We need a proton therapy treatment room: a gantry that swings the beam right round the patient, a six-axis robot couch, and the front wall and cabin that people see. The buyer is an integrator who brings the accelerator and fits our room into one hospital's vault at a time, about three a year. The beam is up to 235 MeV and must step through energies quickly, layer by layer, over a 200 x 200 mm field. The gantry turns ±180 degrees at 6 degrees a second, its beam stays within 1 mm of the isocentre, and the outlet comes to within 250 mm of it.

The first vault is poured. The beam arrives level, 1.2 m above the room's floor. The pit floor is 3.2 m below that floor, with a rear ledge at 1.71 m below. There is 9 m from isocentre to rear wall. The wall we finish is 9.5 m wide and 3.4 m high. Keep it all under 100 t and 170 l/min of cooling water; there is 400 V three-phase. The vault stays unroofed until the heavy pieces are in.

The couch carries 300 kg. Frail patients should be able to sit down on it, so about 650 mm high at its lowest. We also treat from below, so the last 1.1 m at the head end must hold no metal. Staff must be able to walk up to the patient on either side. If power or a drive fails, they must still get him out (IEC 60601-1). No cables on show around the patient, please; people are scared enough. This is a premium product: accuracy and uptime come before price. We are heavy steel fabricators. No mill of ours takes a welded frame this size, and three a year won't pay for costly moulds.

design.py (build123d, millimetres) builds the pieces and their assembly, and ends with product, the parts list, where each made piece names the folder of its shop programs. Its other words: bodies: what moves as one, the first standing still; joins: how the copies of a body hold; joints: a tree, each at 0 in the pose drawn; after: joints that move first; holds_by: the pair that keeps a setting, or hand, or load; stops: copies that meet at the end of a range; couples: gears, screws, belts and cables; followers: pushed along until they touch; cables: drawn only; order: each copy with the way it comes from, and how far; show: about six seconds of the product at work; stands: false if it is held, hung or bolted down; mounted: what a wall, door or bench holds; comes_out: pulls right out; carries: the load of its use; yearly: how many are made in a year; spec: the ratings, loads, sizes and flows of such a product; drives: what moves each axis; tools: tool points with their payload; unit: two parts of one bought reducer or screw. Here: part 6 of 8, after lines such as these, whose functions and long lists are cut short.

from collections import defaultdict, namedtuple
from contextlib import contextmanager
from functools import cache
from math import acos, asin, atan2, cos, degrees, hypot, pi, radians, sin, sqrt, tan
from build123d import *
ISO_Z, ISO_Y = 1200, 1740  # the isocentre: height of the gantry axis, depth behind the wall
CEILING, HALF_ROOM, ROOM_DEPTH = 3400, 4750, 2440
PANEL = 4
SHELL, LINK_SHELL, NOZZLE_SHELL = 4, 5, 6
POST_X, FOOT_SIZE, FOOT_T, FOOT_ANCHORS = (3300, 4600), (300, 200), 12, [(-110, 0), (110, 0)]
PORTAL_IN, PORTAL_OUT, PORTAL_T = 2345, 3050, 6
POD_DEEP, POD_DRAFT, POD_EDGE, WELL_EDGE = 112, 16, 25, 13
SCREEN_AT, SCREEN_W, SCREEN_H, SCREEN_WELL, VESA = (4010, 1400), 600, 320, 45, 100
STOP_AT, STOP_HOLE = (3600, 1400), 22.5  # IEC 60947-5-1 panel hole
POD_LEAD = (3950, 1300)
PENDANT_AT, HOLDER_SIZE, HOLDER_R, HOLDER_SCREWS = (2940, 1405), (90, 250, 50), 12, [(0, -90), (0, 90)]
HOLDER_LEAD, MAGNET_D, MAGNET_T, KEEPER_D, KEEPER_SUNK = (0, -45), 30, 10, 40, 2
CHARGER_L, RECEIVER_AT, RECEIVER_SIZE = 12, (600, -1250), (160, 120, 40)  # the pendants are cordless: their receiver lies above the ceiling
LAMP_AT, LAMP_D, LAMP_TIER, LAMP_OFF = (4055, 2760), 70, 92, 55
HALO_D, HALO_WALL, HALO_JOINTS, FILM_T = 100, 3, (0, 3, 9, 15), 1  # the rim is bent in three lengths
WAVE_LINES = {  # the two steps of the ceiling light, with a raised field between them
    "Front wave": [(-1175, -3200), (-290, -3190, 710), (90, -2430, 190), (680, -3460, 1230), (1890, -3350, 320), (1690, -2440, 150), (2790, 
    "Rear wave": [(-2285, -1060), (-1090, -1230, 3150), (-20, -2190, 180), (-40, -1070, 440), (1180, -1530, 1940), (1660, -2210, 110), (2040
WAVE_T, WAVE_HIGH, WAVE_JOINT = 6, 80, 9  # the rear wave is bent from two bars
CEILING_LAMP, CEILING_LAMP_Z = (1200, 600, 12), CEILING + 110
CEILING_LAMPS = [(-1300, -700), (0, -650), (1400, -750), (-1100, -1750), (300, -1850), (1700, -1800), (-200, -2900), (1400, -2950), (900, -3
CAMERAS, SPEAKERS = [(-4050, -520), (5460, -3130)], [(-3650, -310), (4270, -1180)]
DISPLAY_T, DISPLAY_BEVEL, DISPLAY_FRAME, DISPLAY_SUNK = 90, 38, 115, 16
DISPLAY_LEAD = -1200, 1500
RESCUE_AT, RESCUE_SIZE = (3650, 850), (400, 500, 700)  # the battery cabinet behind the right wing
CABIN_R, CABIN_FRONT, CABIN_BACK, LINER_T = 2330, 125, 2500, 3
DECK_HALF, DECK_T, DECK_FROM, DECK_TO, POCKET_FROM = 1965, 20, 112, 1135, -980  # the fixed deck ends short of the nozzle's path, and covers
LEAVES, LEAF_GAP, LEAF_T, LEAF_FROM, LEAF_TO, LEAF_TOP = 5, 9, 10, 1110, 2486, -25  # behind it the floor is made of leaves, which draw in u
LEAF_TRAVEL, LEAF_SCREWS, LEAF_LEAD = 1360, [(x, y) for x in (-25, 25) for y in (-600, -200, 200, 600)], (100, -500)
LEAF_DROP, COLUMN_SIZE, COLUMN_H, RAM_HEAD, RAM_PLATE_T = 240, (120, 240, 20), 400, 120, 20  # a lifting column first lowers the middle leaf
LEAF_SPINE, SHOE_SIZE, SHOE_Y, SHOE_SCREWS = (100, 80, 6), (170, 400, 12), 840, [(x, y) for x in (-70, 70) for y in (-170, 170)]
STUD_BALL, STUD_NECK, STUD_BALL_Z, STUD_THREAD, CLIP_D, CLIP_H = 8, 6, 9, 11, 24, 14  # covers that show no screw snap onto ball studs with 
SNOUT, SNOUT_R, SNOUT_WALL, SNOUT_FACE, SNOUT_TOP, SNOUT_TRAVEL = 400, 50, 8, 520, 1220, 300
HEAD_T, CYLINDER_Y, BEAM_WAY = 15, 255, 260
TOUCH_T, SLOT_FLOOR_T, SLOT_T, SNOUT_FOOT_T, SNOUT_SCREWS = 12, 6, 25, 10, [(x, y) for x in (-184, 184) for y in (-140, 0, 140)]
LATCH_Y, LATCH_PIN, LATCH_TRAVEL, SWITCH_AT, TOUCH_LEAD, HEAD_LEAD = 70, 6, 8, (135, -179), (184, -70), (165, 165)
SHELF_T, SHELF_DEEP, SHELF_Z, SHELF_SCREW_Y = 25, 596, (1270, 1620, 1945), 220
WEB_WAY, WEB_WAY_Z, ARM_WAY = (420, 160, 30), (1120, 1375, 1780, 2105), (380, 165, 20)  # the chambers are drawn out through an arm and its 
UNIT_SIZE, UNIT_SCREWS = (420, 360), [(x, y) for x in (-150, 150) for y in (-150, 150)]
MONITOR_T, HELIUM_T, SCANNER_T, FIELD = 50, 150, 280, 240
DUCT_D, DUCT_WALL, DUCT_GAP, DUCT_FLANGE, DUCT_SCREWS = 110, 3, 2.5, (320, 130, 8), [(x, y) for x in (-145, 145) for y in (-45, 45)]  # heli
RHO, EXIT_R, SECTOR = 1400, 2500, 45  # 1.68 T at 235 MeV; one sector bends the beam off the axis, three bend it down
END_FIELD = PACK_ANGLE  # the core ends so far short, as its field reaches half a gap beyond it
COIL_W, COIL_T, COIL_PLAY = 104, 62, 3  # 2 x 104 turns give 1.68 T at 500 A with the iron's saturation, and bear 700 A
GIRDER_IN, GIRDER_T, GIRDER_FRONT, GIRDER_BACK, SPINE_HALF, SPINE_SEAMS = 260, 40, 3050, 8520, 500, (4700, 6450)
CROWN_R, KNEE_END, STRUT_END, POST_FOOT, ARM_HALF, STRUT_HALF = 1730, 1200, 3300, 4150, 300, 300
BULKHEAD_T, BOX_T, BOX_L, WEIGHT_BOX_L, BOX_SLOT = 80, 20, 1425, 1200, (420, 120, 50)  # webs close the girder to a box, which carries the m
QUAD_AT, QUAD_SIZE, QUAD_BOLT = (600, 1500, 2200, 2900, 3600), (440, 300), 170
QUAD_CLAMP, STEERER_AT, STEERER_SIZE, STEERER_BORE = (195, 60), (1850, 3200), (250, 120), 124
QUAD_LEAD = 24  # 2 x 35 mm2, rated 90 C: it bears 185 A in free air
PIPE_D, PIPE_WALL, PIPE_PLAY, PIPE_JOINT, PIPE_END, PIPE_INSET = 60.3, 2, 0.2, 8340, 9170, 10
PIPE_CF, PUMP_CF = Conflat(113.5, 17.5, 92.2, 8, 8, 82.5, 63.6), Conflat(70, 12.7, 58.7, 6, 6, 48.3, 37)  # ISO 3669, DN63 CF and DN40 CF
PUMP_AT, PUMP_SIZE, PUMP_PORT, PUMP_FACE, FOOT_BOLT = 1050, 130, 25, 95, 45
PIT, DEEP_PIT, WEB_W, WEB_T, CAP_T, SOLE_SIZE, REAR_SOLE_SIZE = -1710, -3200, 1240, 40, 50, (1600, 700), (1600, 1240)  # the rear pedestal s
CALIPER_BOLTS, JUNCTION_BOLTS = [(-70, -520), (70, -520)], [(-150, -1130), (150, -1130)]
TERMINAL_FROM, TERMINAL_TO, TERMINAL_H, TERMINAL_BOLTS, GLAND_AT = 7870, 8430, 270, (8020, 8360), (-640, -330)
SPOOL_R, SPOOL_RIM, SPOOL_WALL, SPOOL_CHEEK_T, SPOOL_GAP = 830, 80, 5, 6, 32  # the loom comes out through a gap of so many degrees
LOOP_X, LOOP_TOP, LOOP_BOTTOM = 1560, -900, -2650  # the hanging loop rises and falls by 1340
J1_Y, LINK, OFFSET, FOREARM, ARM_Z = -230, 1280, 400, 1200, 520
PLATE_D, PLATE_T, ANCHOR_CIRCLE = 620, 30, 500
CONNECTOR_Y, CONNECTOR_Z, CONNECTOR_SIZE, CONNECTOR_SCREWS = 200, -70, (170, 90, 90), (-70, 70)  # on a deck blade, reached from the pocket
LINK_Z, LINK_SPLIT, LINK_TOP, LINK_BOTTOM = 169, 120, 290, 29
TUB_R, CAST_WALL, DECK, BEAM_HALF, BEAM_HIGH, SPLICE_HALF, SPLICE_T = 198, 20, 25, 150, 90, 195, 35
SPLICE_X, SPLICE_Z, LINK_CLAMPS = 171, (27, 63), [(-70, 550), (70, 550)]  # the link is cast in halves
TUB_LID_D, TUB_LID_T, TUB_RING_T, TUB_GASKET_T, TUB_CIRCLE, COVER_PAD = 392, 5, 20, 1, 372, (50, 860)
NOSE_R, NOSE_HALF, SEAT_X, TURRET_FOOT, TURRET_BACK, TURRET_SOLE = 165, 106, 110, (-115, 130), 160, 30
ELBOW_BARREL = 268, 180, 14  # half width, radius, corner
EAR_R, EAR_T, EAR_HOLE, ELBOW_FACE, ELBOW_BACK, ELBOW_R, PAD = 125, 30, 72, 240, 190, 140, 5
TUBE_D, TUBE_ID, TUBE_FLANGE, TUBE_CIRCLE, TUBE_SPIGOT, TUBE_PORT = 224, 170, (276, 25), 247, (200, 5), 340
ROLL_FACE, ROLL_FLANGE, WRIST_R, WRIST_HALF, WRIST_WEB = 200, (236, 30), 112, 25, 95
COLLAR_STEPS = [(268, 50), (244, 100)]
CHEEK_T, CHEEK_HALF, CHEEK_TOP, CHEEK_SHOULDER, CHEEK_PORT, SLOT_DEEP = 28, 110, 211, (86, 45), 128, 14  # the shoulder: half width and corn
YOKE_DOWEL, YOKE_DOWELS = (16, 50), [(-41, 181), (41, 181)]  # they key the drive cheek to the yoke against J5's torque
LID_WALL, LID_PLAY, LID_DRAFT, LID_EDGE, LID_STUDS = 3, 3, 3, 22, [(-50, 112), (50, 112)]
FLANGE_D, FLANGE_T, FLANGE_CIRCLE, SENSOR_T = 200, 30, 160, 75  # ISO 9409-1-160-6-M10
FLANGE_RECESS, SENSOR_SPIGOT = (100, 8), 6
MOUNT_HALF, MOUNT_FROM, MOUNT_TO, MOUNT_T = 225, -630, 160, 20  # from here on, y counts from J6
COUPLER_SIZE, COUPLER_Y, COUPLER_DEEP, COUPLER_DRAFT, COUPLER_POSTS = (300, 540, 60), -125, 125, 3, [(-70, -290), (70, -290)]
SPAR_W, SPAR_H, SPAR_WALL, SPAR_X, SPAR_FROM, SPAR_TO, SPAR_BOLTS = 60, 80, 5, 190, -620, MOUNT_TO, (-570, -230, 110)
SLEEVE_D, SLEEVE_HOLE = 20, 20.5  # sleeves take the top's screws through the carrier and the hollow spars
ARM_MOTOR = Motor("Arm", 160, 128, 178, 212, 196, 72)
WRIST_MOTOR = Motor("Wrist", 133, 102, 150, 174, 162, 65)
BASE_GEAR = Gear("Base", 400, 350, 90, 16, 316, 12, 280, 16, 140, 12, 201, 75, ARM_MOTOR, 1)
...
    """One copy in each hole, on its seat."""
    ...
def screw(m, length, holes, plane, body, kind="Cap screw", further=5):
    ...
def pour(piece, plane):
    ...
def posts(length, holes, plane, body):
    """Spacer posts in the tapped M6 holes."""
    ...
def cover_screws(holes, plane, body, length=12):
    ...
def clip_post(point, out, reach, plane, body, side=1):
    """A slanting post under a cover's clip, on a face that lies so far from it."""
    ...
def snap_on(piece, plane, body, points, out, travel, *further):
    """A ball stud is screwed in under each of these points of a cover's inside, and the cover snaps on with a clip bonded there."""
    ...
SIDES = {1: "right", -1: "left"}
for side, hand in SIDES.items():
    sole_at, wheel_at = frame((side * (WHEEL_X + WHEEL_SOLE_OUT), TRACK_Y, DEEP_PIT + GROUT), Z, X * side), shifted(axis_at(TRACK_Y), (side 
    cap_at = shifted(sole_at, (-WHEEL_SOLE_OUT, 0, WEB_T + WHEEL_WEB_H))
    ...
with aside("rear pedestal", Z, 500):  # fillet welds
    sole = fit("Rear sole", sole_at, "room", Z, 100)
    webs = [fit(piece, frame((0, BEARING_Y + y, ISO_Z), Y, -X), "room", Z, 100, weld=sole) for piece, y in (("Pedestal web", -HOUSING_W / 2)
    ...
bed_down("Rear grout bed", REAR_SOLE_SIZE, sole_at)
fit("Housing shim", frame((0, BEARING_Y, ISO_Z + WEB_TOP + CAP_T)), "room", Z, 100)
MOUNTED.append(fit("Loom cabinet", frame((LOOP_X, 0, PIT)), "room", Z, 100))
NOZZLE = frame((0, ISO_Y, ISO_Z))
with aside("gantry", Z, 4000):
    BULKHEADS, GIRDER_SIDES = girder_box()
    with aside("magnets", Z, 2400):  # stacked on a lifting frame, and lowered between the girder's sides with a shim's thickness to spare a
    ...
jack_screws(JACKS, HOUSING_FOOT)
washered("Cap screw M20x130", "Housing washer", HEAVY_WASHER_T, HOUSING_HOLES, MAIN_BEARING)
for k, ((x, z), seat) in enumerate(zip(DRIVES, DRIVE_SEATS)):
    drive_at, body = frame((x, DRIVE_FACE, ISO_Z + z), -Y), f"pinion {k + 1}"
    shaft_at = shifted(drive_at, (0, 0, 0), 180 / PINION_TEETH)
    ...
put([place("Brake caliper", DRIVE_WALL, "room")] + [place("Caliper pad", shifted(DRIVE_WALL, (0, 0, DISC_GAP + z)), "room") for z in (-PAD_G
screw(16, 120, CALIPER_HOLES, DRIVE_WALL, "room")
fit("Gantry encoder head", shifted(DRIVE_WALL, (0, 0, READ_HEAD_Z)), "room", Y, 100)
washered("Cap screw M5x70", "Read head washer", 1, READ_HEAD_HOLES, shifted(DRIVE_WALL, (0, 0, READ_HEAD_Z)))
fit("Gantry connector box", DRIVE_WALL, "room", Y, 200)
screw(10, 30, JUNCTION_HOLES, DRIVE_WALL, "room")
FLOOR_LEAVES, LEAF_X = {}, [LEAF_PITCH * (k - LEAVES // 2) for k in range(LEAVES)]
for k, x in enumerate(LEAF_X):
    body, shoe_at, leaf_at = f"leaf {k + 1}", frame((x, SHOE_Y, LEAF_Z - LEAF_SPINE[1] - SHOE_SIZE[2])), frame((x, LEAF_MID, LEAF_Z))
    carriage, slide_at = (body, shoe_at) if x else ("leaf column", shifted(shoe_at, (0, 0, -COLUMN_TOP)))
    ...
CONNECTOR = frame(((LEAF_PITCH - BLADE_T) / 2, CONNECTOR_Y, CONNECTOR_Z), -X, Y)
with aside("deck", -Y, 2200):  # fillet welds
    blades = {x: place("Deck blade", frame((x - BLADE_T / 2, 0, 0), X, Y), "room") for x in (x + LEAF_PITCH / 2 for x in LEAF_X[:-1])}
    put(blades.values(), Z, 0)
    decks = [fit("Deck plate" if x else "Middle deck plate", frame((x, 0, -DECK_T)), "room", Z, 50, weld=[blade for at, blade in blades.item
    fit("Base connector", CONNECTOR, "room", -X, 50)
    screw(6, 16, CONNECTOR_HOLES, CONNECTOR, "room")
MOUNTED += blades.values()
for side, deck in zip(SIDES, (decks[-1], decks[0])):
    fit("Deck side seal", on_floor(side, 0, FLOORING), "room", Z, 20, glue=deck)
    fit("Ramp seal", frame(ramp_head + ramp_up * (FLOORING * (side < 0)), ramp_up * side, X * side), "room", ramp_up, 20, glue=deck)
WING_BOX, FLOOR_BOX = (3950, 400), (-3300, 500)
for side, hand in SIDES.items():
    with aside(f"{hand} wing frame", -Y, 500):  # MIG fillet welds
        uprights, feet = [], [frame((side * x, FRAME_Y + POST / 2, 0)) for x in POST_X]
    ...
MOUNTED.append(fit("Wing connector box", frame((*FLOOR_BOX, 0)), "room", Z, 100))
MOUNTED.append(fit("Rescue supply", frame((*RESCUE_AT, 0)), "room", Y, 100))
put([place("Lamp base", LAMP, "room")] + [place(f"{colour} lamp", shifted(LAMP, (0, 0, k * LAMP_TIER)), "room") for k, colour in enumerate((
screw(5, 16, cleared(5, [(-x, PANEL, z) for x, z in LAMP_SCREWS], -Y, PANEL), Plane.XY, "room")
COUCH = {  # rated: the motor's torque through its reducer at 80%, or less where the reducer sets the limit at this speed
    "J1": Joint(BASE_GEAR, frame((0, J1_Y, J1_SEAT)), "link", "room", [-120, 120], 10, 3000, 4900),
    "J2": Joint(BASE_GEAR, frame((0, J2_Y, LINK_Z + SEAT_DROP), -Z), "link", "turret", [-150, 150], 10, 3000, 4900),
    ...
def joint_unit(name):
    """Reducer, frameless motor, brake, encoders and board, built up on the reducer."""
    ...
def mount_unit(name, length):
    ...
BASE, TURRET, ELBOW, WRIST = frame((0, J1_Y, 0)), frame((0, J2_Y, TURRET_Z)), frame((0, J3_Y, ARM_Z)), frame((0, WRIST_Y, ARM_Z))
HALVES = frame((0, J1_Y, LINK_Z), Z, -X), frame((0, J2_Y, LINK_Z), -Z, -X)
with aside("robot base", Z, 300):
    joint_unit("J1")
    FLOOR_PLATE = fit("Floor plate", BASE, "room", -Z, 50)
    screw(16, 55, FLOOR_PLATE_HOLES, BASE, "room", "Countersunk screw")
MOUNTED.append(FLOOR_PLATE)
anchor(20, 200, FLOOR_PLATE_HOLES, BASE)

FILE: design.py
with aside("first link", Z, 400):
    first = fit("Link half", HALVES[0], "link", Z, 50)
    for x in (-SPLICE_X, SPLICE_X):
        fit("Dowel", frame(spot(HALVES[0], (x, SPLICE_Y - 15, 0)), -Y), "link", -Y, 30, press=first)
    second = fit("Link half", HALVES[1], "link", -Y, 50)
    for half in HALVES:
        screw(16, 60, [h for h in LINK_HOLES if h.along == Y], half, "link")
        for length, inward in ((LINK_POST, -Z), (BELLY_POST, Z)):
            posts(length, [h for h in LINK_POST_HOLES if way_of(half, h.along) == inward], half, "link")
    with aside("J2 unit", Z, 220):
        joint_unit("J2")
    screw(16, 50, [h for h in LINK_HOLES if h.along == -Z], HALVES[1], "link")
    lower_at = frame((0, J1_Y, LINK_SPLIT), -Z, -X)
    for side, hand in SIDES.items():
        fit(f"Link lower cover {hand}", lower_at, "link", X * side, 350)
        cover_screws(on_side(-side, LINK_LOWER_HOLES), lower_at, "link", 16)
screw(16, 50, [h for h in LINK_HOLES if h.along == -Z], HALVES[0], "link")
tub_at = shifted(BASE, (0, 0, LINK_Z + BEAM_HIGH))
lid_at = shifted(tub_at, (0, 0, TUB_RING_T + 0.8 * TUB_GASKET_T))
fit("Tub ring", tub_at, "link", Z, 50, glue=first)  # on sealant
fit("Tub gasket", shifted(tub_at, (0, 0, TUB_RING_T)), "link", Z, 50)
fit("Tub lid", lid_at, "link", Z, 50)
screw(6, 40, TUB_LID_HOLES, lid_at, "link", "Countersunk screw")
fit("Cover pad", shifted(tub_at, (0, -TUB_R - 2 - COVER_PAD[1] / 2, 0)), "link", Z, 50, glue=[first, second])
with aside("arm and couch", Z, 30, Y * -4000):
    fit("Turret", TURRET, "turret", Z, 100)
    shroud_at = Plane(TURRET.location * SHROUD_AT.location)
    fit("Nose shroud", shroud_at, "turret", -X, 300)
    screw(5, 12, SHROUD_HOLES, shroud_at, "turret", "Button screw")
    for side in SIDES:
        for p in TURRET_CLIPS:
            clip_post(p, TURRET_OUT, (p.X - NOSE_HALF) / TURRET_OUT.X, TURRET, "turret", side)
    mount_unit("J3", 100)
    fit("Elbow", ELBOW, "forearm", X, 400)
    screw(16, 55, ELBOW_HOLES, ELBOW, "forearm", "Countersunk screw")
    TUBE = frame((0, J3_Y + ELBOW_FACE, ARM_Z), Y)
    fit("Forearm tube", TUBE, "forearm", Y, 50)
    screw(12, 45, FOREARM_TUBE_HOLES, TUBE, "forearm")
    mount_unit("J4", 80)
    collar_at = frame((0, WRIST_Y - ROLL_FACE - COLLAR_L - 2, ARM_Z), Y)
    fit("Roll collar", collar_at, "forearm", Y, 120)
    into("Set screw M6x20", ROLL_COLLAR_HOLES, collar_at, "forearm", 30, rise=20 - (COLLAR_STEPS[0][0] - TUBE_D) / 2)
    fit("Wrist housing", WRIST, "wrist", Y, 50)
    screw(12, 50, WRIST_HOUSING_HOLES, WRIST, "wrist")
    mount_unit("J5", 80)
    barrel_at = frame((-WRIST_HALF, WRIST_Y, ARM_Z), -X, Y)
    barrel = fit("Wrist barrel", barrel_at, "wrist", -X, 120)
    screw(5, 50, BARREL_HOLES, barrel_at, "wrist")
    CHEEKS = {side: frame((side * CHEEK_X, WRIST_Y, ARM_Z), X * side, Y * side) for side in SIDES}
    fit("Drive cheek", CHEEKS[1], "fork", X, 50)
    screw(12, 35, DRIVE_CHEEK_HOLES[len(CHEEK_HOLES):], CHEEKS[1], "fork")
    yoke = fit("Wrist yoke", WRIST, "fork", Z, 150)
    JOINS += [[name, yoke, "press"] for name in into("Yoke dowel", CHEEK_DOWEL_HOLES, CHEEKS[1], "fork", 60, -CHEEK_T - YOKE_DOWEL[1] / 2)]
    screw(12, 35, CHEEK_HOLES, CHEEKS[1], "fork")
    inner, outer = fit_unit([("Cheek bearing inner", "wrist"), ("Cheek bearing outer", "fork")], shifted(CHEEKS[-1], (0, 0, 2)), -X, 50)
    cheek = fit("Bearing cheek", CHEEKS[-1], "fork", -X, 50)
    JOINS += [[inner, barrel, "press"], [outer, cheek, "press"]]
    screw(12, 35, CHEEK_HOLES, CHEEKS[-1], "fork")
    mount_unit("J6", 80)
    for guard_at in (shifted(WRIST, (0, 0, 0), turn) for turn in (0, 180)):
        with aside(f"wrist guard {len(PLACES['Wrist guard']) + 1} with its inserts", guard_at.y_dir, CHEEK_HALF + 10):
            guard = fit("Wrist guard", guard_at, "fork", Z, 0)
            JOINS += [[insert, guard, "press"] for insert in into("Guard insert", GUARD_HOLES, guard_at, "fork", 12)]
    for cheek_at in CHEEKS.values():
        screw(4, 35, CHEEK_HOLES, cheek_at, "fork")
        snap_on("Wrist cover", shifted(cheek_at, (0, 0, CHEEK_T)), "fork", at_z(LID_STUDS, CLIP_H), Z, 50)
    for side, hand in SIDES.items():
        cover_at = frame(ELBOW.origin, Z * side, X * side)
        for p, reach in zip(FOREARM_CLIPS, FOREARM_REACH):
            clip_post(p, FOREARM_OUT, reach, cover_at, "forearm")
        cover = snap_on("Forearm cover", cover_at, "forearm", FOREARM_CLIPS, FOREARM_OUT, 12, X * side * 300)
        for piece in ("Elbow bezel", "Elbow cap"):
            fit(piece, frame((side * ELBOW_BARREL[0], J3_Y, ARM_Z), X * side, Y), "forearm", X * side, 30, glue=cover)
    on_top = lambda z: frame((0, WRIST_Y, z))
    under = lambda z: frame((0, WRIST_Y, z), -Z, -X)
    flange = fit("Tool flange", on_top(FLANGE_Z), "couch", Z, 50)
    screw(12, 50, TOOL_FLANGE_HOLES, on_top(FLANGE_Z), "couch", "Countersunk screw")
    fit("Dowel", shifted(on_top(FLANGE_Z), (*FLANGE_DOWEL, FLANGE_T - 15)), "couch", Z, 30, press=flange)
    fit("Force sensor", on_top(FLANGE_Z + FLANGE_T), "couch", Z, 50)
    screw(10, 70, SENSOR_HOLES, on_top(FLANGE_Z + FLANGE_T), "couch")
    with aside("coupler", Z, 200):
        mount = fit("Mounting plate", on_top(MOUNT_Z), "couch", Z, 50)
        for p in SENSOR_DOWELS:
            fit("Dowel", shifted(on_top(MOUNT_Z), (*p, -15)), "couch", -Z, 30, press=mount)
        posts(COUPLER_DEEP - SHELL, MOUNT_HOLES, on_top(MOUNT_Z), "couch")
        coupler = fit("Coupler cover", under(MOUNT_Z), "couch", -Z, 150)
        cover_screws(COUPLER_HOLES, under(MOUNT_Z), "couch")
        out = way_of(under(MOUNT_Z), -COUPLER_IN)
        for piece, p in zip(("Release button", "Accessory socket"), COUPLER_FITTINGS):
            fit(piece, frame(spot(under(MOUNT_Z), p), out, Y.cross(out)), "couch", out, 50, snap=coupler)
    screw(10, 35, [h for h in MOUNT_HOLES if h.cone], on_top(MOUNT_Z), "couch", "Countersunk screw")
    fit("Couch carrier", under(MOUNT_Z + MOUNT_T + CARRIER_DEEP), "couch", Z, 100)
    carrier_nose = fit("Carrier nose", under(MOUNT_Z + MOUNT_T + CARRIER_DEEP), "couch", Z, 100)
    into("Spar sleeve", plain(SLEEVE_D, at_z(TOP_BOLTS, MOUNT_T), -Z, 0), on_top(MOUNT_Z), "couch", 20)
    for side in SIDES:
        fit("Couch spar", frame((side * SPAR_X, WRIST_Y + SPAR_FROM, SPAR_Z + SPAR_H / 2), Y), "couch", Z, 100)
    COUCH_TOP = fit("Couch top", on_top(TOP_Z), "couch", Z, 100, glue=carrier_nose)
    screw(10, 120, cleared(10, at_z(TOP_BOLTS, 0), Z, MOUNT_T), on_top(MOUNT_Z), "couch")
screw(16, 55, TURRET_HOLES, TURRET, "turret")
for side, hand in SIDES.items():
    fit(f"Link upper cover {hand}", shifted(BASE, (0, 0, LINK_SPLIT)), "link", X * side, 350)
    cover_screws(on_side(side, LINK_UPPER_HOLES), shifted(BASE, (0, 0, LINK_SPLIT)), "link", 16)
for side, hand in SIDES.items():
    clips = on_side(side, plain(6, [p + Z * TURRET_Z for p in TURRET_CLIPS], TURRET_OUT, 0))
    snap_on(f"Turret cover {hand}", frame((0, J2_Y, 0)), "turret", [clip.at for clip in clips], clips[0].along, 12, X * side * 320)

# ---------------------------------------------------------------- Flooring, ceiling and side wall, which the building holds; its hangers and studs are left out
for piece in ("Floor border", "Floor field"):
    pour(piece, Plane.XY)
on_ceiling = lambda z=0: frame((0, 0, CEILING + z))
MOUNTED += [fit(piece, on_ceiling(), "room", Z, 200) for piece in ("Ceiling rim", "Ceiling rim front", "Ceiling rim left")]

MOUNTED += [fit(piece, on_ceiling((HALO_D - WAVE_HIGH) / 2), "room", -Z, 200) for piece in (*WAVE_LINES, "Rear wave end")]
MOUNTED += [fit(f"Ceiling diffuser {k}", on_ceiling(z), "room", Z, 100) for k, z in zip("ABC", (0, HALO_D / 2, 0))]
MOUNTED += [fit(f"Ceiling {hand} {k}", on_ceiling(), "room", Z, 100) for hand, panels in (("right", "ABCD"), ("left", "ABC")) for k in panels]
MOUNTED += [fit("Ceiling lamp", frame((*p, CEILING_LAMP_Z)), "room", Z, 50) for p in CEILING_LAMPS]
MOUNTED.append(fit("Radio receiver", frame((*RECEIVER_AT, CEILING_LAMP_Z + CEILING_LAMP[2] - RECEIVER_SIZE[2])), "room", Z, 50))
for p in CAMERAS:
    MOUNTED += fit_unit([("Camera base", "room"), ("Camera dome", "room")], frame((*p, CEILING)), -Z, 150)
MOUNTED += [fit("Speaker", frame((*p, CEILING)), "room", -Z, 50) for p in SPEAKERS]
MOUNTED += [fit(piece, frame((-HALF_ROOM, 0, k * CEILING / 3), -X, -Y), "room", -X, 50) for k, piece in enumerate(("Side wall", "Display wall", "Side wall"))]
display_at = frame((-HALF_ROOM, 0, 0), X, Y)
MOUNTED += [place("Wall display", display_at, "room"), place("Wall display face", shifted(display_at, (0, 0, DISPLAY_T - DISPLAY_SUNK)), "room")]
put(MOUNTED[-2:], X, 100)

# ================================================================ Cables
CABLES = []


def lay(body, corners, radius, across=X, u=0.0, v=0.0):
    """Points and headings along rounded corners, for a cable that lies at u, v in a loom's section."""
    points = [Vector(p) for p in corners]
    ways = [(q - p).normalized() for p, q in zip(points, points[1:])]
    offset = across * u + ways[0].cross(across) * v
    through = [(points[0] + offset, ways[0])]
    for p, a, b in zip(points[1:], ways, ways[1:]):
        reach = radius * tan(radians(a.get_angle(b)) / 2)
        through.append((p - a * reach + offset, a))
        offset = offset.rotate(Axis((0, 0, 0), a.cross(b)), a.get_angle(b))
        through.append((p + b * reach + offset, b))
    through.append((points[-1] + offset, ways[-1]))
    apart = [through[0]] + [now for last, now in zip(through, through[1:]) if (now[0] - last[0]).length > 1]
    return [[body, [round(c, 1) for c in p], [round(c, 3) for c in way]] for p, way in apart]


def cable(d, finish, *runs):
    CABLES.append({"d": d, "finish": f"{finish} rubber", "through": [[body, list(ROOM_FLOOR + Vector(p)), way] for run in runs for body, p, way in run]})


def to_socket(name, run, *corners):
    """A motor's cable leaves the loom where a run ends, and comes down on its socket."""
    gear, at, host = COUCH[name][:3]
    d, (_, start, way) = 8 if gear.motor is ARM_MOTOR else 7, run[-1]
    ends = spot(at, (gear.motor.socket, 0, brakes_end(gear) + RING_H + LOOP)), spot(at, (gear.motor.socket, 0, HOUSING_L + SOCKET_H))
    turn = Vector(start) + Vector(way) * (corners[0] if corners else abs((ends[0] - Vector(start)).dot(at.z_dir)))
    cable(d, "orange", run, lay(host, [start, turn, *(corners[1:] if corners else ()), *ends], 3.3 * d)[1:])


# The couch's loom, in two rows, through every hollow joint: each cable is a braided bundle of single cores
LOOP, LOOM = 34, {"J1": (9, 4.5), "J2": (-9, 4.5), "J3": (0, 4.5), "J4": (-11.5, -4), "J5": (-4, -4), "J6": (4, -4), "sensor": (11, -4)}
OVER, UNDER = (spot(COUCH[name].at, (0, 0, brakes_end(BASE_GEAR) + RING_H + LOOP)).Z for name in ("J1", "J2"))
LINK_WAY = [(0, J1_Y, OVER - LOOP), (0, J1_Y, OVER), (0, J1_Y - 75, OVER), (0, J1_Y - 171, LINK_Z), (0, J2_Y + 171, LINK_Z), (0, J2_Y + 75, UNDER), (0, J2_Y, UNDER), (0, J2_Y, UNDER + LOOP)]
TURRET_WAY = [(0, J2_Y, TURRET_Z + 40), (0, J2_Y, TURRET_Z + 100), (-60, J3_Y - 160, ARM_Z), (-60, J3_Y, ARM_Z), (-20, J3_Y, ARM_Z)]
EAR_WAY = [spot(ELBOW, p) for p in ((EAR_X, 0, 0), (EAR_X + EAR_T + 7, 0, 0), (EAR_X + EAR_T + 7, 200, 0), (242, 226, 0))]
PORT_WAY = [spot(ELBOW, p) for p in ((198, 301, 0), (175, TUBE_PORT, 0), (0, TUBE_PORT, 0), (0, ROLL_SEAT - brakes_end(TILT_GEAR) - BOARD_GAP, 0))]
WRIST_TURN = -CHEEK_X - CHEEK_T - 4  # in the left cover's hollow
WRIST_WAY = [spot(WRIST, p) for p in ((0, 8 - ROLL_FACE, 0), (0, -85, 0), (-57, -85, 0), (-82, -62, 0), (WRIST_TURN, -62, 0), (WRIST_TURN, 0, 0), (WRIST_HALF - brakes_end(TILT_GEAR) - RING_H, 0, 0))]
FORK_WAY = [spot(WRIST, p) for p in ((CHEEK_X, 0, 0), (CHEEK_X + 26, 0, 0), (CHEEK_X + 26, 0, CHEEK_PORT - 2), (0, 0, CHEEK_PORT - 2), (0, 0, 150))]
IN_PORT, IN_WRIST, IN_FORK = {"J4": (-4, 4), "J5": (-4, -4), "J6": (4, 4), "sensor": (4, -4)}, {"J5": 0, "J6": 7.3, "sensor": -6.5}, {"J6": 0, "sensor": 7}
for name, (u, v) in LOOM.items():
    run = lay("room", [spot(CONNECTOR, (0, 0, CONNECTOR_SIZE[2])), (0, CONNECTOR_Y, CONNECTOR_Z), (0, J1_Y, CONNECTOR_Z), (0, J1_Y, PLATE_T)], 70, -Y, u, v)
    if name == "J1":
        to_socket(name, run + lay("link", [(0, J1_Y, OVER - LOOP), (0, J1_Y, OVER - LOOP + 2)], 0, X, u, v)[:1])
    elif name == "J2":
        to_socket(name, run + lay("link", [*LINK_WAY[:4], (0, J2_Y + 400, LINK_Z)], 30, X, u, v), 60, (100, J2_Y + 180, LINK_Z), (110, J2_Y + 80, UNDER))
    run += lay("link", LINK_WAY, 30, X, u, v)
    if name == "J3":
        to_socket(name, run + lay("turret", [*TURRET_WAY[:2], (-20, J2_Y + 80, TURRET_Z + 137)], 42, Y, u, v), 50, (-59, J3_Y - 100, ARM_Z + 60), (-59, J3_Y - 30, ARM_Z + 72))
    if name in IN_PORT:
        run += lay("turret", TURRET_WAY, 38, Y, u, v) + lay("forearm", EAR_WAY, 28, Z, u)
    if name == "J4":
        cable(7, "orange", run, lay("forearm", [*PORT_WAY[:2], spot(ELBOW, (WRIST_MOTOR.socket - 4, TUBE_PORT, 0)), spot(ELBOW, (WRIST_MOTOR.socket - 4, 600, 0))], 27, Z, *IN_PORT[name]),
              lay("forearm", [spot(COUCH[name].at, (WRIST_MOTOR.socket, 0, HOUSING_L + SOCKET_H + z)) for z in (40, 0)], 0))
    if name in IN_WRIST:
        run += lay("forearm", PORT_WAY, 27, Z, *IN_PORT[name])
    if name == "J5":
        cable(7, "orange", run, lay("wrist", [*WRIST_WAY[:5], spot(WRIST, (WRIST_TURN, WRIST_MOTOR.socket, 0)), spot(COUCH[name].at, (WRIST_MOTOR.socket, 0, HOUSING_L + SOCKET_H))], 22))
    if name in IN_FORK:
        run += lay("wrist", WRIST_WAY, 22, Z, IN_WRIST[name])
    if name == "J6":
        cable(7, "orange", run, lay("fork", [*FORK_WAY[:3], spot(WRIST, (WRIST_MOTOR.socket, 0, CHEEK_PORT - 2)), spot(COUCH[name].at, (WRIST_MOTOR.socket, 0, HOUSING_L + SOCKET_H))], 23))
    if name == "sensor":
        cable(5, "green", run, lay("fork", FORK_WAY, 20, Y, IN_FORK[name]), lay("couch", [(0, WRIST_Y, FLANGE_Z + z) for z in (10, FLANGE_T - SENSOR_SPIGOT)], 0))
for gear, at, host in (joint[:3] for joint in COUCH.values()):  # the thin cores branch off at each motor's plug to its board, which feeds each brake
    board, out = brakes_end(gear) + BOARD_GAP + BOARD_T + 3, BOARD_D / 2 + 8
    local = lambda *corners: [spot(at, (*polar(r, a), z)) for r, a, z in corners]
    branch = HOUSING_L + SOCKET_H - 3
    cable(2.5, "green", lay(host, [spot(at, (gear.motor.socket, 7, branch)), *local((out, BOARD_PLUGS[0], branch), (out, BOARD_PLUGS[0], board), (PLUG_R, BOARD_PLUGS[0], board))], 8))
    for k in range(gear.brakes):
        brake = HOUSING_L + BRAKE_L * (k + 0.5)
        cable(2, "black", lay(host, local(*((r, BOARD_PLUGS[1] + 3 * k, z) for r, z in ((PLUG_R, board), (out, board), (out, brake), (BRAKE_D / 2, brake)))), 6.5))
for k, p in enumerate(COUPLER_FITTINGS):
    back = spot(under(MOUNT_Z), p + COUPLER_IN * (SHELL + 22))
    cable(3, "green", lay("couch", [(0, WRIST_Y - FLANGE_D / 2, back.Z), (0, back.Y, back.Z), back], 15))

# The gantry's loom hangs in a loop from its cabinet and winds onto the spool; only the beam passes through the trunnion
LOOM_LEADS = {"water out and back": (2, 45, "blue"), "dipoles": (4, 28, "red"), "scanning magnets": (4, 22, "black"), "quadrupoles, two cores each": (5, QUAD_LEAD, "black"), "earth": (1, 16, "yellow"), "small supplies and signals": (2, 16, "grey"), "helium": (1, 6, "white")}
edge = TERMINAL_FROM + 15
for count, d, colour in LOOM_LEADS.values():
    for _ in range(count):
        y, r, edge = edge + d / 2, SPOOL_R + d / 2 + 0.5, edge + d + 4
        wound = [(*polar(r, a), a) for a in range(165, -1, -15)]
        cable(d, colour, lay("gantry", [(x, y, ISO_Z + z) for x, z in (GLAND_AT, (-r, GLAND_AT[1]), (-r, 0))], 180),
              [["gantry", [round(x, 1), y, round(ISO_Z + z, 1)], [round(sin(radians(a)), 3), 0, round(-cos(radians(a)), 3)]] for x, z, a in wound],
              lay("room", [(x, y, ISO_Z + z) for x, z in ((r, LOOP_BOTTOM + 400), (r, LOOP_BOTTOM), (LOOP_X, LOOP_BOTTOM), (LOOP_X, LOOP_TOP))], 330))

# From the terminal box, in two layers between the girder's sides; the dipoles' and the scanning magnets' leads are hollow and carry their water too
in_girder = lambda x, *corners: [(x, y, ISO_Z + z) for y, z in corners]
TRAY, UPPER_TRAY, TRAY_Z = RHO + STRUT_HALF - 35, RHO + STRUT_HALF - 10, SPINE_HALF + 225
COIL_END = COIL_PLAY + COIL_W - (RHO + 60) * sin(radians(END_FIELD))


def from_box(tray=TRAY):
    z = TRAY_Z + tray - TRAY
    return (TERMINAL_FROM, z), on_line((on_line(0, tray)[1] - z) / ACROSS_LINE.Y, tray)


def along_tray(d, colour, x, s, across):
    cable(d, colour, lay("gantry", in_girder(x, *from_box(), on_line(s, TRAY), on_line(s, RHO + across)), 3.2 * d if across < 200 else 40))


def to_nozzle(x, tray=UPPER_TRAY):
    return in_girder(x, *from_box(tray), on_line(280, tray), on_line(280, 500), (ISO_Y + 410, on_line(280, 500)[1]))


for k, (s, x) in enumerate(zip(QUAD_AT, (-224, -199, -34, -8, 18))):  # the same cable as over the spool, to the terminals on each magnet's end
    across = RHO + QUAD_CLAMP[0]
    cable(QUAD_LEAD, "black", lay("gantry", in_girder(x, *from_box(), on_line(s + 350, TRAY), on_line(s + 220, across), on_line(s + QUAD_SIZE[1] / 2 - 45, across)), 4 * QUAD_LEAD))
    for hose in range(2):
        along_tray(10, "blue", 100 + 22 * k + 11 * hose, s, QUAD_SIZE[0] / 2)
for x, s in zip((212, 236), STEERER_AT):
    along_tray(8, "black", x, s, 70)
along_tray(8, "red", 224, PUMP_AT, PUMP_SIZE / 2)
for x in (-84, -60, 60, 84):
    cable(22, "red", lay("gantry", in_girder(x, *from_box(), on_line(430, TRAY), on_line(230, RHO + 60), on_line(COIL_END, RHO + 60)), 70))
    cable(22, "red", lay("gantry", in_girder(x, (PIPE_JOINT + 50, SPINE_HALF), (PIPE_JOINT + 50, 70), (ENTRY.X + COIL_PLAY + COIL_W - (RHO - 70) * sin(radians(END_FIELD)), 70)), 70))
for xs, back, z in (((-131, -109), UNIT_SIZE[0] / 2, WEB_WAY_Z[2]), ((-175, -153), UNIT_SIZE[1] / 2, WEB_WAY_Z[3])):
    for x in xs:
        cable(20, "black", lay("gantry", to_nozzle(x, TRAY) + in_girder(x, (ISO_Y + 410, z), (ISO_Y + back, z)), 70))
for k in range(3):
    x, z = 160 + 14 * k, SHELF_Z[0] + SHELF_T + MONITOR_T * (k + 0.5)
    cable(8, "green", lay("gantry", to_nozzle(x) + in_girder(x, (ISO_Y + 410, z), (ISO_Y + UNIT_SIZE[1] / 2, z)), 70))
cable(8, "orange", lay("gantry", to_nozzle(120) + [spot(NOZZLE, (x, y, WEB_WAY_Z[2])) for x, y in ((120, 410), (0, 410), (0, CYLINDER_Y + 32))], 50))
z = SHELF_Z[0] + SHELF_T + 3 * MONITOR_T + 5  # helium flows through the chamber and on into the duct
cable(6, "white", lay("gantry", to_nozzle(140) + in_girder(140, (ISO_Y + 410, z), (ISO_Y + UNIT_SIZE[1] / 2, z)), 70))
cable(6, "white", lay("gantry", [spot(NOZZLE, (0, y, DUCT_FROM + z)) for y, z in ((FIELD / 2 + 10, -50), (FIELD / 2 + 50, -50), (FIELD / 2 + 50, 7), (DUCT_D / 2, 7))], 20))
for off, (x, y), z in ((4, TOUCH_LEAD, SNOUT_FACE + TOUCH_T), (-4, SWITCH_AT, SNOUT_FROM + 30)):  # a loop behind the snout follows its travel
    lead, hang = (HEAD_LEAD[0] + off, HEAD_LEAD[1]), SNOUT_TOP - SNOUT_TRAVEL - 80
    cable(4, "green", lay("snout", [spot(NOZZLE, p) for p in ((x, y, z), (x, y, z + 100), (*lead, z + 400), (*lead, SNOUT_TOP + 35), (lead[0], 250, SNOUT_TOP + 35), (lead[0], 250, SNOUT_TOP))], 14),
          lay("gantry", [spot(NOZZLE, p) for p in ((lead[0], 250, hang + 40), (lead[0], 250, hang), (100 - off, 250, hang), (100 - off, 250, WEB_WAY_Z[0]), (100 - off, 410, WEB_WAY_Z[0]))] + to_nozzle(100 - off)[::-1], 25))
SLOT_Y = BOX_FROM + 1.5 * BOX_L
DOWN_AT = on_line(2550, TRAY)
cable(6, "grey", lay("gantry", [*in_girder(40, *from_box(), DOWN_AT, (SLOT_Y, DOWN_AT[1] - DOWN_AT[0] + SLOT_Y), (SLOT_Y, 300)), (0, GIRDER_FRONT + 600, ISO_Z + 300), *in_girder(0, (GIRDER_FRONT + 300, 0), (CABIN_BACK - PANEL, 0))], 50))

# From the connector box on the rear pedestal
JUNCTION_TOP, JUNCTION_Y = ISO_Z + JUNCTION_BOLTS[0][1] + 100, DRIVE_FACE + 130
for side, (x, z) in zip((-1, 1), DRIVES):
    cable(20, "orange", lay("room", [(side * 125, JUNCTION_Y - 40, JUNCTION_TOP - 100), (x, JUNCTION_Y - 40, JUNCTION_TOP - 100), (x, DRIVE_FACE + 540, JUNCTION_TOP - 100), (x, DRIVE_FACE + 540, ISO_Z + z - 120)], 80))
cable(8, "black", lay("room", [(0, DRIVE_FACE + 50, z) for z in (JUNCTION_TOP, ISO_Z - 565)], 0))
cable(6, "green", lay("room", [(-110, DRIVE_FACE + 50, JUNCTION_TOP), (-110, DRIVE_FACE + 50, JUNCTION_TOP + 100), (-140, DRIVE_FACE + 65, ISO_Z - 600), (-140, DRIVE_FACE + 65, ISO_Z - 355), (-30, DRIVE_FACE + 65, ISO_Z - 355)], 30))

# From the rescue supply, to the couch's connector and to the gantry's loom
(x, y), inlet, ahead = RESCUE_AT, spot(CONNECTOR, (25 - CONNECTOR_SIZE[0] / 2, 0, CONNECTOR_SIZE[2] / 2)), POCKET_FROM - 40
cable(16, "orange", lay("room", [(x, y, 0), (x, y, inlet.Z), (x, 40, inlet.Z), (DECK_HALF + 80, 40, inlet.Z), (DECK_HALF + 80, ahead, inlet.Z), (inlet.X, ahead, inlet.Z), inlet], 55))
x, inlet = x - 150, Vector(LOOP_X + 600, SPOOL_Y, PIT + 80)
cable(10, "black", lay("room", [(x, y, 0), (x, y, inlet.Z), (x, inlet.Y, inlet.Z), inlet], 40))

# From the floor's connector box to each slide; a mat's lead goes on through its slide's energy chain
for k, (body, leaf) in enumerate(FLOOR_LEAVES.items()):
    (x, y), motor, ahead, edge = (FLOOR_BOX[0] - 14 * k, FLOOR_BOX[1]), spot(leaf.slide_at, (0, SLIDE_FROM, -SLIDE_HIGH / 2)), POCKET_FROM - 80 - 14 * k, -DECK_HALF - 60 - 14 * k
    cable(9, "orange", lay("room", [(x, y, 0), (x, y, -50), (x, 80 - 14 * k, -50), (edge, 80 - 14 * k, -50), (edge, ahead, -50), (motor.X, ahead, -50), (motor.X, ahead, motor.Z), motor], 30))
    lead, plug = spot(leaf.at, (*LEAF_LEAD, LEAF_T)), spot(leaf.shoe_at, (SHOE_SIZE[0] / 2, 100, -10))
    cable(4, "grey", lay(body, [lead, (lead.X, lead.Y, plug.Z), (lead.X, plug.Y, plug.Z), plug], 13))
cable(8, "orange", lay("leaf column", [spot(COLUMN, (x, 0, z)) for x, z in ((SHOE_SIZE[0] / 2, -20), (120, -20), (120, 60), (COLUMN_SIZE[0] / 2, 60))], 26))

# Behind each wing, from its connector box
for side in SIDES:
    feeds = [(8, [(POD_LEAD[0], SCREEN_WELL - POD_DEEP, POD_LEAD[1] + 5)]),
             (4, [(POD_LEAD[0], -15, POD_LEAD[1] - 6), (STOP_AT[0], -15, STOP_AT[1]), (STOP_AT[0], SHELL + 22 - POD_DEEP, STOP_AT[1])]),
             (6, [(PENDANT_AT[0], 54, PENDANT_AT[1] + HOLDER_LEAD[1]), (PENDANT_AT[0], CHARGER_L - HOLDER_SIZE[2], PENDANT_AT[1] + HOLDER_LEAD[1])]),
             (5, [(LIGHT_FEED.X, 54, LIGHT_FEED.Y), (LIGHT_FEED.X, 0, LIGHT_FEED.Y)])]
    feeds += [(6, [(abs(x), y, CEILING + 40), (abs(x), y, CEILING)]) for x, y in CAMERAS + SPEAKERS if x * side > 0]
    if side < 0:
        feeds += [(5, [(LAMP_AT[0], 0, LAMP_AT[1] - 30)]), (8, [(HALF_ROOM + 50, *DISPLAY_LEAD), (HALF_ROOM, *DISPLAY_LEAD)])]
    for k, (d, ends) in enumerate(feeds):
        (x, _, z), riser = ends[0], WING_BOX[0] + 14 * k - 50
        behind = [(POST_X[0] + 200, 250, z), (POST_X[0] + 200, 54, z)] if x < PORTAL_OUT else [(x, 250, z)]
        corners = [(riser, WING_BOX[1], 80), (riser, WING_BOX[1], z), *behind, *ends]
        cable(d, "grey", lay("room", [(side * x, y, z) for x, y, z in corners], 3.3 * d))
for k, (x, y) in enumerate([*CEILING_LAMPS, RECEIVER_AT]):
    riser, behind, top = (WING_BOX[0] - 100 + 10 * k) * (1 if x > 0 else -1), WING_BOX[1] + 50, CEILING_LAMP_Z + CEILING_LAMP[2]
    cable(5, "white", lay("room", [(riser, behind, 80), (riser, behind, top + 30), (riser, -300 - 10 * k, top + 30), (x, -300 - 10 * k, top + 30), (x, y, top + 30), (x, y, top)], 20))

# ================================================================ What each piece is
WHITE, SILVER, GREY, CYAN, BLACK, OPAL = "#f3f3f1 paint", "#b4b6ba paint", "#8f949a paint", "#35e6f0 plastic", "#08090b plastic", "#ffffff plastic"
SHEET, PROFILE, PLATE, COVER, STEEL, STRONG, IRON = "aluminium 5052-H32", "aluminium 6063-T6", "aluminium 6061-T6", "ABS V0", "mild steel S235", "structural steel S355", "ductile iron"
MADE = [  # material, finish, pieces
    (COVER, WHITE, "Arch side, Arch top right, Arch top left, Nozzle shell, Side hatch, Link upper cover right, Link upper cover left, Link lower cover right, Link lower cover left, Turret cover right, Turret cover left, Forearm cover"),
    (COVER, "#77787c paint", "Console right, Console left, Nozzle collar"),
    (COVER, "#d6d8da paint", "Couch carrier, Carrier nose, Coupler cover"),
    (COVER, SILVER, "Wing trim, Wing trim left"),
    (COVER, "white plastic", "Arch former"),
    (SHEET, WHITE, "Wing foot, Wing middle, Wing head, Liner panel, Liner right, Liner left, Liner front, Liner back, Nozzle flank, Nozzle chin, Nose shroud, Nozzle floor, Elbow bezel"),
    (SHEET, "#fcfcfc paint", "Wall foot, Wall middle, Wall head, Lamp wall, Side wall, Display wall, Ceiling right A, Ceiling right B, Ceiling right C, Ceiling right D, Ceiling left A, Ceiling left B, Ceiling left C"),
    (SHEET, "#e2e2e2 paint", "Rear wall inner, Rear wall outer"),
    (SHEET, "#cfcfcf paint", "Floor leaf"),
    (STRONG, "#cfcfcf paint", "Deck plate, Middle deck plate, Deck blade"),
    (SHEET, "aluminium", "Drum ring, Tapped drum ring, Liner rib, Drum hub, Snout head, Snout foot, Shifter floor, Shifter guide, Coil spacer, Tail guide, Tub ring, Tub lid"),
    (PROFILE, "aluminium", "Drum stringer, Drum spoke, Snout, Couch spar"),
    (SHEET, SILVER, "Ceiling rim, Ceiling rim front, Ceiling rim left"),
    (SHEET, "#ffffff paint", "Front wave, Rear wave, Rear wave end"),
    (SHEET, "#5d6266 paint", "Hub ring"),
    (PLATE, "aluminium", "Arm motor housing, Wrist motor housing, Pendant holder, Mounting plate"),
    (PLATE, GREY, "Roll collar, Wrist barrel, Drive cheek, Bearing cheek, Wrist yoke"),
    ("PA12", GREY, "Wrist guard"),
    (COVER, "#9fa4aa paint", "Wrist cover"),
    ("aluminium A356", GREY, "Wrist housing"),
    ("acrylic", CYAN, "Console light rim, Shield edge"),  # these and the petals glow; their LED tape is left out
    ("acrylic", BLACK, "Console fascia, Shield, Elbow cap"),
    ("acrylic", "#8b9091 plastic", "Hatch lid"),
    ("acrylic", OPAL, "Petal"),
    ("acrylic", "#e4fcfd plastic", "Hub face"),
    ("acrylic", "clear", "Range shifter"),
    ("rubber", "black rubber", "Tub gasket"),
    ("foam", "#b5532f rubber", "Inner coil bed, Outer coil bed"),
    ("G10 laminate", "#b9c48f plastic", "Coil packer"),
    ("rubber", "#cfcfcf rubber", "Deck side seal, Ramp seal"),
    (STEEL, "#c9ccd0 paint", "Wing rail, Head rail, Wing post, Post foot, Portal side, Portal top, Nozzle shelf, Nozzle web, Spool cheek, Spool bar, Spool drum"),
    (STEEL, "blackened steel", "Magnet shim, Small shim, Housing shim, Wheel shim, Trunnion shim, Weight packer, Rail bed"),
    ("steel DC01", "#3f5f8f paint", "Dipole yoke"),
    (STEEL, "#3f5f8f paint", "Dipole strongback, Dipole tie"),
    (STRONG, "#dcdee0 paint", "Track ring, Cage ring, Cage ring end, Cage tube, Cage spoke, Cage stay"),
    (STEEL, "#62676d paint", "Counterweight"),
    (STRONG, "#dcdee0 paint", "Crown plate, Knee plate, Strut plate, Strut foot, Girder post, Spine front, Spine middle, Spine rear, Weight arm, Nozzle arm, Bulkhead, Girder web, Weight web, Lower hatch bracket, Upper hatch bracket"),
    (STRONG, "#9a9ea3 paint", "Pedestal web, Drive web, Pedestal side, Pedestal brace, Pedestal cap, Jack block, Pedestal sole, Rear sole, Wheel web, Wheel cap, Deck beam, Leaf spine, Leaf shoe"),
    (STRONG, WHITE, "Floor plate"),
    (STRONG, "blackened steel", "Brake disc, Spar sleeve, Anchor washer"),
    ("alloy steel 42CrMo4", "steel", "Bull gear"),
    ("alloy steel 42CrMo4", "blackened steel", "Pinion"),
    ("steel C45", "blackened steel", "Trunnion, Rotor shaft, Lift rotor shaft, Cable tube, Lift cable tube, Eccentric sleeve, Tool flange"),
    ("stainless steel 304", "stainless steel", "Entry chamber, Crown chamber, Drift tube, Tail tube"),
    (IRON, "#e6e6e4 paint", "Link half, Turret, Elbow"),
    (PLATE, "#e6e6e4 paint", "Forearm tube"),
    ("FR4", "green plastic", "Encoder board")]
PIECES = {name: {"folder": name.lower().replace(" ", "_"), "material": material, "finish": finish} for material, finish, names in MADE for name in names.split(", ")}


def bought(name, what, finish, kg=0.0, holes=(), material="steel", studs=()):
    listed = threads(holes) + [{"male": True, "d": m, "pitch": PITCH[m], "from": (0, 0, 0), "to": (0, 0, -length)} for m, length in studs]
    PIECES[name] = {"bought": what, "finish": finish, "material": material, **({"grams": round(1000 * kg)} if kg else {}), **({"threads": listed} if listed else {})}


for gear, tilting, starting in ((BASE_GEAR, 21, 4.9), (LIFT_GEAR, 11, 12.25), (WRIST_GEAR, 4, 3.1)):
    what = f"hollow cycloidal reducer {gear.d} x {gear.length}, {gear.ratio}:1, with lip seal and crossed-roller bearing, for {starting} kN m at start and stop and twice that in an emergency, allowable tilting moment {tilting} kN m"
    bought(f"{gear.name} reducer case", what, "steel", 0.45 * gear.kg, case_holes(gear))
    bought(f"{gear.name} reducer output", what, "steel", 0.55 * gear.kg - 0.4, output_holes(gear))
    bought(f"{gear.name} reducer input", what, "steel", 0.4)
for motor, rating, kg in ((ARM_MOTOR, "36 N m 1.9 kW 400 V", 2.9), (WRIST_MOTOR, "22 N m 0.75 kW 400 V", 2.1)):
    bought(f"{motor.name} stator", f"frameless torque motor {motor.stator} x {STATOR_L}, {rating}", "copper", kg)
    bought(f"{motor.name} rotor", f"frameless torque motor {motor.stator} x {STATOR_L}, {rating}", "blackened steel", kg / 2)
    PIECES[f"{motor.name} motor seal"] = {"bought": f"ORING {motor.stator + 3}x2", "material": "rubber NBR"}

for names, what, finish, material, weights, holes in [
    ("Rotor bearing inner, Rotor bearing outer", "ball bearing 61813-2RS C3 65 x 85 x 10", "steel", "steel", (0.06, 0.07), ()),
    ("Cheek bearing inner, Cheek bearing outer", "ball bearing 61832-2RS 160 x 200 x 20", "steel", "steel", (0.55, 0.7), ()),
    ("Brake, Brake rotor", "spring-applied power-off brake 24 V 20 W 16 N m", "blackened steel", "steel", (0.9, 0.25), (BRAKE_HOLES, ())),
    ("Lift brake, Lift brake rotor", "spring-applied power-off brake 24 V 20 W 32 N m", "blackened steel", "steel", (0.9, 0.25), (BRAKE_HOLES, ())),
    ("Motor encoder ring", "absolute magnetic encoder ring 60 x 86, nonius tracks of 64 and 63 pole pairs", "#3a3028 plastic", "steel", (0.17,), ()),
    ("Output encoder ring", "absolute magnetic encoder ring 45 x 66, nonius tracks of 64 and 63 pole pairs", "#3a3028 plastic", "steel", (0.04,), ()),
    ("Shaft key", "parallel key DIN 6885 A 6 x 6 x 16", "steel", "steel", (0,), ()),
    ("Locking assembly", "keyless locking assembly 100 x 145 x 100, self-centring, 26 kN m", "steel", "steel", (0,), ()),
    ("Base connector", "supply inlet for 400 V, 24 V and earth: modular connector in a surface housing, 7 keyed hybrid inserts, 16 A", "#8f949a paint", "aluminium", (0.9,), ()),
    ("Force sensor", "six-axis force and torque sensor 200 x 75, 24 V", "aluminium", "aluminium", (6,), (SENSOR_HOLES,)),
    ("Couch top", "carbon-fibre sandwich couch top 2100 x 530 with keel, indexed at 140", "#121314 plastic", "carbon fibre", (17,), (TOP_HOLES,)),
    ("Stop button", "emergency stop button 22 mm snap-in, two channels, 24 V", "#e01818 plastic", "PA6", (0.06,), ()),
    ("Release button", "push button 22 mm snap-in, 24 V", "#1d8a2c plastic", "PA6", (0.03,), ()),
    ("Accessory socket", "snap-in accessory socket with plate, 24 V", "black plastic", "PA6", (0.04,), ()),
    ("Main bearing housing, Main bearing ring", "spherical roller bearing 23060 in a plummer housing with labyrinth seals", "#4a5058 paint", "steel", (330, 85), ()),
    ("Gantry gearmotor, Gantry drive shaft", "servo gearmotor 11 kW 400 V 70 N m, planetary 300:1, with brake, resolver and two-channel geared cam limit switch", "#2c2f33 paint", "steel", (390, 20), ()),
    ("Brake caliper, Caliper pad", "spring-applied disc brake caliper 24 V 120 W, with floating, self-centring pads", "#b02a22 paint", "steel", (28, 0.2), (CALIPER_HOLES, ())),
    ("Gantry encoder ring", "absolute magnetic scale ring 700", "#3a3028 plastic", "steel", (2.5,), ()),
    ("Gantry encoder head", "absolute encoder read head 24 V", "black plastic", "aluminium", (0.2,), ()),
    ("Gantry connector box", "supply inlet box for the gantry's drives, brake and switches", "#c9ccd0 paint", "steel", (9,), ()),
    ("Loom cabinet", "floor cabinet with gland hood: supply inlet for magnet current, 150 l/min of water and signals", "#c9ccd0 paint", "steel", (140,), ()),
    ("Gantry terminal box", "terminal box with cable glands and water manifold, for magnet current and signals", "#c9ccd0 paint", "steel", (45,), ()),
    ("Wheel block, Support wheel", "crane wheel block 630 x 160, flangeless, on spherical roller bearings, 400 kN", "#4a5058 paint", "steel", (330, 410), ()),
    ("Leaf column, Leaf ram", "lifting column actuator 4 kN, 240 stroke, bending moment 2.8 kN m, motor 24 V 70 W, with brake, encoder, end switches and a lead through it", "aluminium", "aluminium", (12, 8), ((), moved_holes(CARRIAGE_HOLES, Plane.XY.offset(COLUMN_TOP)))),
    ("Floor slide, Floor carriage", "electric linear actuator 600 N, 1360 stroke, on two size 35 rails, with ball screw, servo motor 24 V 70 W, brake, encoder, end switches and energy chain", "aluminium", "aluminium", (48, 9), ((), CARRIAGE_HOLES)),
    ("Safety mat", "pressure-sensitive safety mat ISO 13856-1, 10 thick, two channels, 24 V", "#cfcfcf plastic", "PU", (12,), ()),
    ("Touch ring, Touch foil", "self-adhesive safety bumper frame ISO 13856-3, 400 x 400, with a radiolucent switching foil over its window, trips at 25 N, 8 overtravel, two channels, 24 V", "#c9ccd0 plastic", "PU", (0.8, 0.05), ()),
    ("Shifter switch, Switch plunger", "spring-loaded precision plunger switch, trips at 1.2 of its 3 stroke, two channels, 24 V", "nickel", "brass", (0.03, 0.002), ()),
    ("Rescue supply", "battery cabinet, sealed lead-acid 48 V 26 Ah, with charger, fuses, brake-release relays and a standby servo inverter 400 V 2 kW", "#c9ccd0 paint", "steel", (75,), ()),
    ("Helium duct", "glass-epoxy helium duct 110 x 650 with foil windows and flange", "#c8c27a plastic", "phenolic laminate", (1.8,), ()),
    ("Grout bed, Rear grout bed", "non-shrink machine grout, poured", "#8d8d88 paint", "concrete", (90, 165), ()),
    ("Floor field", "self-levelling polyurethane floor resin, light grey, poured", "#ededed plastic", "PU", (0,), ()),
    ("Floor border", "self-levelling polyurethane floor resin, grey, poured", "#b9b9b9 plastic", "PU", (0,), ()),
    ("Ceiling diffuser A, Ceiling diffuser C", "stretch-ceiling film with harpoon edge, 50% translucent", "#eeeeee plastic", "PVC", (0, 0), ()),
    ("Ceiling diffuser B", "stretch-ceiling film with harpoon edge, 75% translucent", OPAL, "PVC", (0,), ()),
    ("Ceiling lamp", "LED light panel 1200 x 600, 24 V 24 W", OPAL, "aluminium", (3.5,), ()),
    ("Housing washer", "hardened washer DIN 6340 M20, 21 x 50 x 6", "blackened steel", "steel", (0,), ()),
    ("Drive washer", "heavy washer DIN 7349 M16, 17 x 40 x 6, 300 HV", "blackened steel", "steel", (0,), ()),
    ("Tube bearing inner, Tube bearing outer", "ball bearing 61709-2RS C3 45 x 55 x 6", "steel", "steel", (0.01, 0.015), ()),
    ("Tube seal", "radial lip seal 45 x 52 x 4", "black rubber", "rubber NBR", (0.004,), ()),
    ("Cover pad", "self-adhesive rubber strip 50 x 26, 70 Shore A", "black rubber", "rubber EPDM", (0,), ()),
    ("Hub light", "round LED light panel 800, 24 V 40 W", "#e4fcfd plastic", "aluminium", (5,), ()),
    ("Entry coil", "potted water-cooled dipole coil, 45 degrees, 700 A", "copper", "copper", (135,), ()),
    ("Crown coil", "potted water-cooled dipole coil, 135 degrees, 700 A", "copper", "copper", (335,), ()),
    ("Quadrupole half", "half of a split water-cooled quadrupole magnet with pipe clamp, 60 bore, 150 A", "#d9a520 paint", "steel", (160,), (QUAD_HOLES,)),
    ("Steering magnet", "two-plane window-frame steering magnet, 124 bore, 2 x 10 A", "#2e7d4f paint", "steel", (45,), (UNIT_FOOT_HOLES,)),
    ("Ion pump", "ion pump 20 l/s, 5 kV, with roughing valve and DN40 CF flange", "stainless steel", "stainless steel 304", (7,), (PUMP_HOLES,)),
    ("Pump nipple", "DN40 CF half nipple, saddled to weld on", "stainless steel", "stainless steel 304", (0,), ()),
    ("Weld flange", "DN63 CF weld flange", "stainless steel", "stainless steel 304", (0,), ()),
    ("Tapped weld flange", "DN63 CF weld flange, tapped", "stainless steel", "stainless steel 304", (0,), (cf_holes(PIPE_CF, True),)),
    ("Bellows", "DN63 CF formed bellows, 100 long, tapped flanges", "stainless steel", "stainless steel 304", (2,), (BELLOWS_HOLES,)),
    ("Pipe gasket", "DN63 CF copper gasket", "copper", "copper", (0,), ()),
    ("Pump gasket", "DN40 CF copper gasket", "copper", "copper", (0,), ()),
    ("Scanning magnet", "water-cooled scanning magnet, 400 A", "#3f5f8f paint", "steel", (240,), (SCANNER_HOLES,)),
    ("Helium chamber", "helium chamber with foil windows", "aluminium", "aluminium", (11,), (UNIT_HOLES,)),
    ("Dose chamber", "ionisation chamber 240 x 240", "#9fb85a paint", "aluminium", (7,), ()),
    ("Spot monitor", "strip ionisation chamber 240 x 240", "#9fb85a paint", "aluminium", (7,), ()),
    ("Cable bush", "rubber cable bush for a 25 hole", "black rubber", "rubber EPDM", (0,), ()),
    ("Cord bush", "rubber cable bush for a 12 hole", "black rubber", "rubber EPDM", (0,), ()),
    ("Blanking plug", "rubber blanking plug for a 12 hole", "black rubber", "rubber EPDM", (0,), ()),
    ("Entry window", "titanium foil vacuum window in a tapped DN63 CF flange", "stainless steel", "stainless steel 304", (0,), (cf_holes(PIPE_CF, True),)),
    ("Cover washer", "large washer ISO 7093 M6, 6.4 x 18 x 1.6", WHITE, "steel", (0,), ()),
    ("Vacuum window", "titanium vacuum window with profile monitor, bellows neck and DN63 CF flange", "stainless steel", "stainless steel 304", (12,), ()),
    ("Guide rail, Guide block", "profile rail guide size 35, 55 high, 460 long, its rail tapped from below", "steel", "steel", (2.9, 1.4), (RAIL_HOLES, BLOCK_HOLES)),
    ("Snout cylinder, Snout rod", "electric cylinder actuator 2 kN, 300 stroke, 48 V 100 W, with ball screw, brake and encoder", "aluminium", "aluminium", (5, 1.5), ((), ROD_HOLES)),
    ("Arch light", "flexible LED light strip with diffuser 30 x 12, 24 V 50 W", "#7df2f7 plastic", "silicone", (1.4,), ()),
    ("Touch screen", "open-frame touch screen 27 inch, 24 V 30 W", "#1565c8 plastic", "glass", (5,), (SCREEN_HOLES,)),
    ("Pendant, Pendant display", "cordless hand pendant with stop key, three-position hold-to-run switch, safety-rated radio link and battery", "#cfcdc6 plastic", "ABS", (0.7, 0.05), ()),
    ("Charging contact", "spring-loaded charging contacts in a push-in body for a 12 hole, 24 V", "black plastic", "PA6", (0.01,), ()),
    ("Radio receiver", "safety-rated radio receiver for two hand pendants, two channels each for stop and hold-to-run, 24 V", "black plastic", "ABS", (0.5,), ()),
    ("Pendant plate", "self-adhesive steel disc 40 x 4", "zinc steel", "mild steel S235", (0,), ()),
    ("Lamp base, Red lamp, Yellow lamp, Green lamp", "three-colour signal lamp with wall foot, 24 V 6 W", "#c9ccd0 plastic", "PC", (0.2, 0.1, 0.1, 0.1), (LAMP_BASE_HOLES, (), (), ())),
    ("Camera base, Camera dome", "dome camera, power over Ethernet 5 W", "white plastic", "PC", (0.5, 0.2), ()),
    ("Speaker", "ceiling speaker 6 W", "#e2e2e2 plastic", "ABS", (0.9,), ()),
    ("Wall display, Wall display face", "framed wall display, 24 V 90 W", SILVER, "aluminium", (30, 12), ()),
    ("Wing connector box", "floor box with supply inlet 24 V and fuse 16 A", "#c9ccd0 paint", "steel", (1.5,), ())]:
    for k, name in enumerate(names.split(", ")):
        bought(name, what, finish, weights[k], holes[k] if holes else (), material)
for name, finish in {"Pendant display": BLACK, "Touch foil": BLACK, "Red lamp": "#d81e1e plastic", "Yellow lamp": "#e6d21e plastic", "Green lamp": "#2e9e32 plastic", "Camera dome": BLACK, "Wall display face": "#f6f6f6 plastic"}.items():
    PIECES[name]["finish"] = finish
bought("Motor socket", "S-coded push-pull motor socket IEC 61076-2-111, three phases and earth, 630 V 12 A, for a plug of 16 diameter", "nickel", 0.02, material="brass", studs=[(10, 7)])
for name, studs in (("Shifter latch", [(12, LATCH_THREAD)]), ("Shifter latch pin", ())):
    bought(name, "spring-loaded index plunger M12 with knob, pin 6, stroke 8", "blackened steel", 0.03, studs=studs)
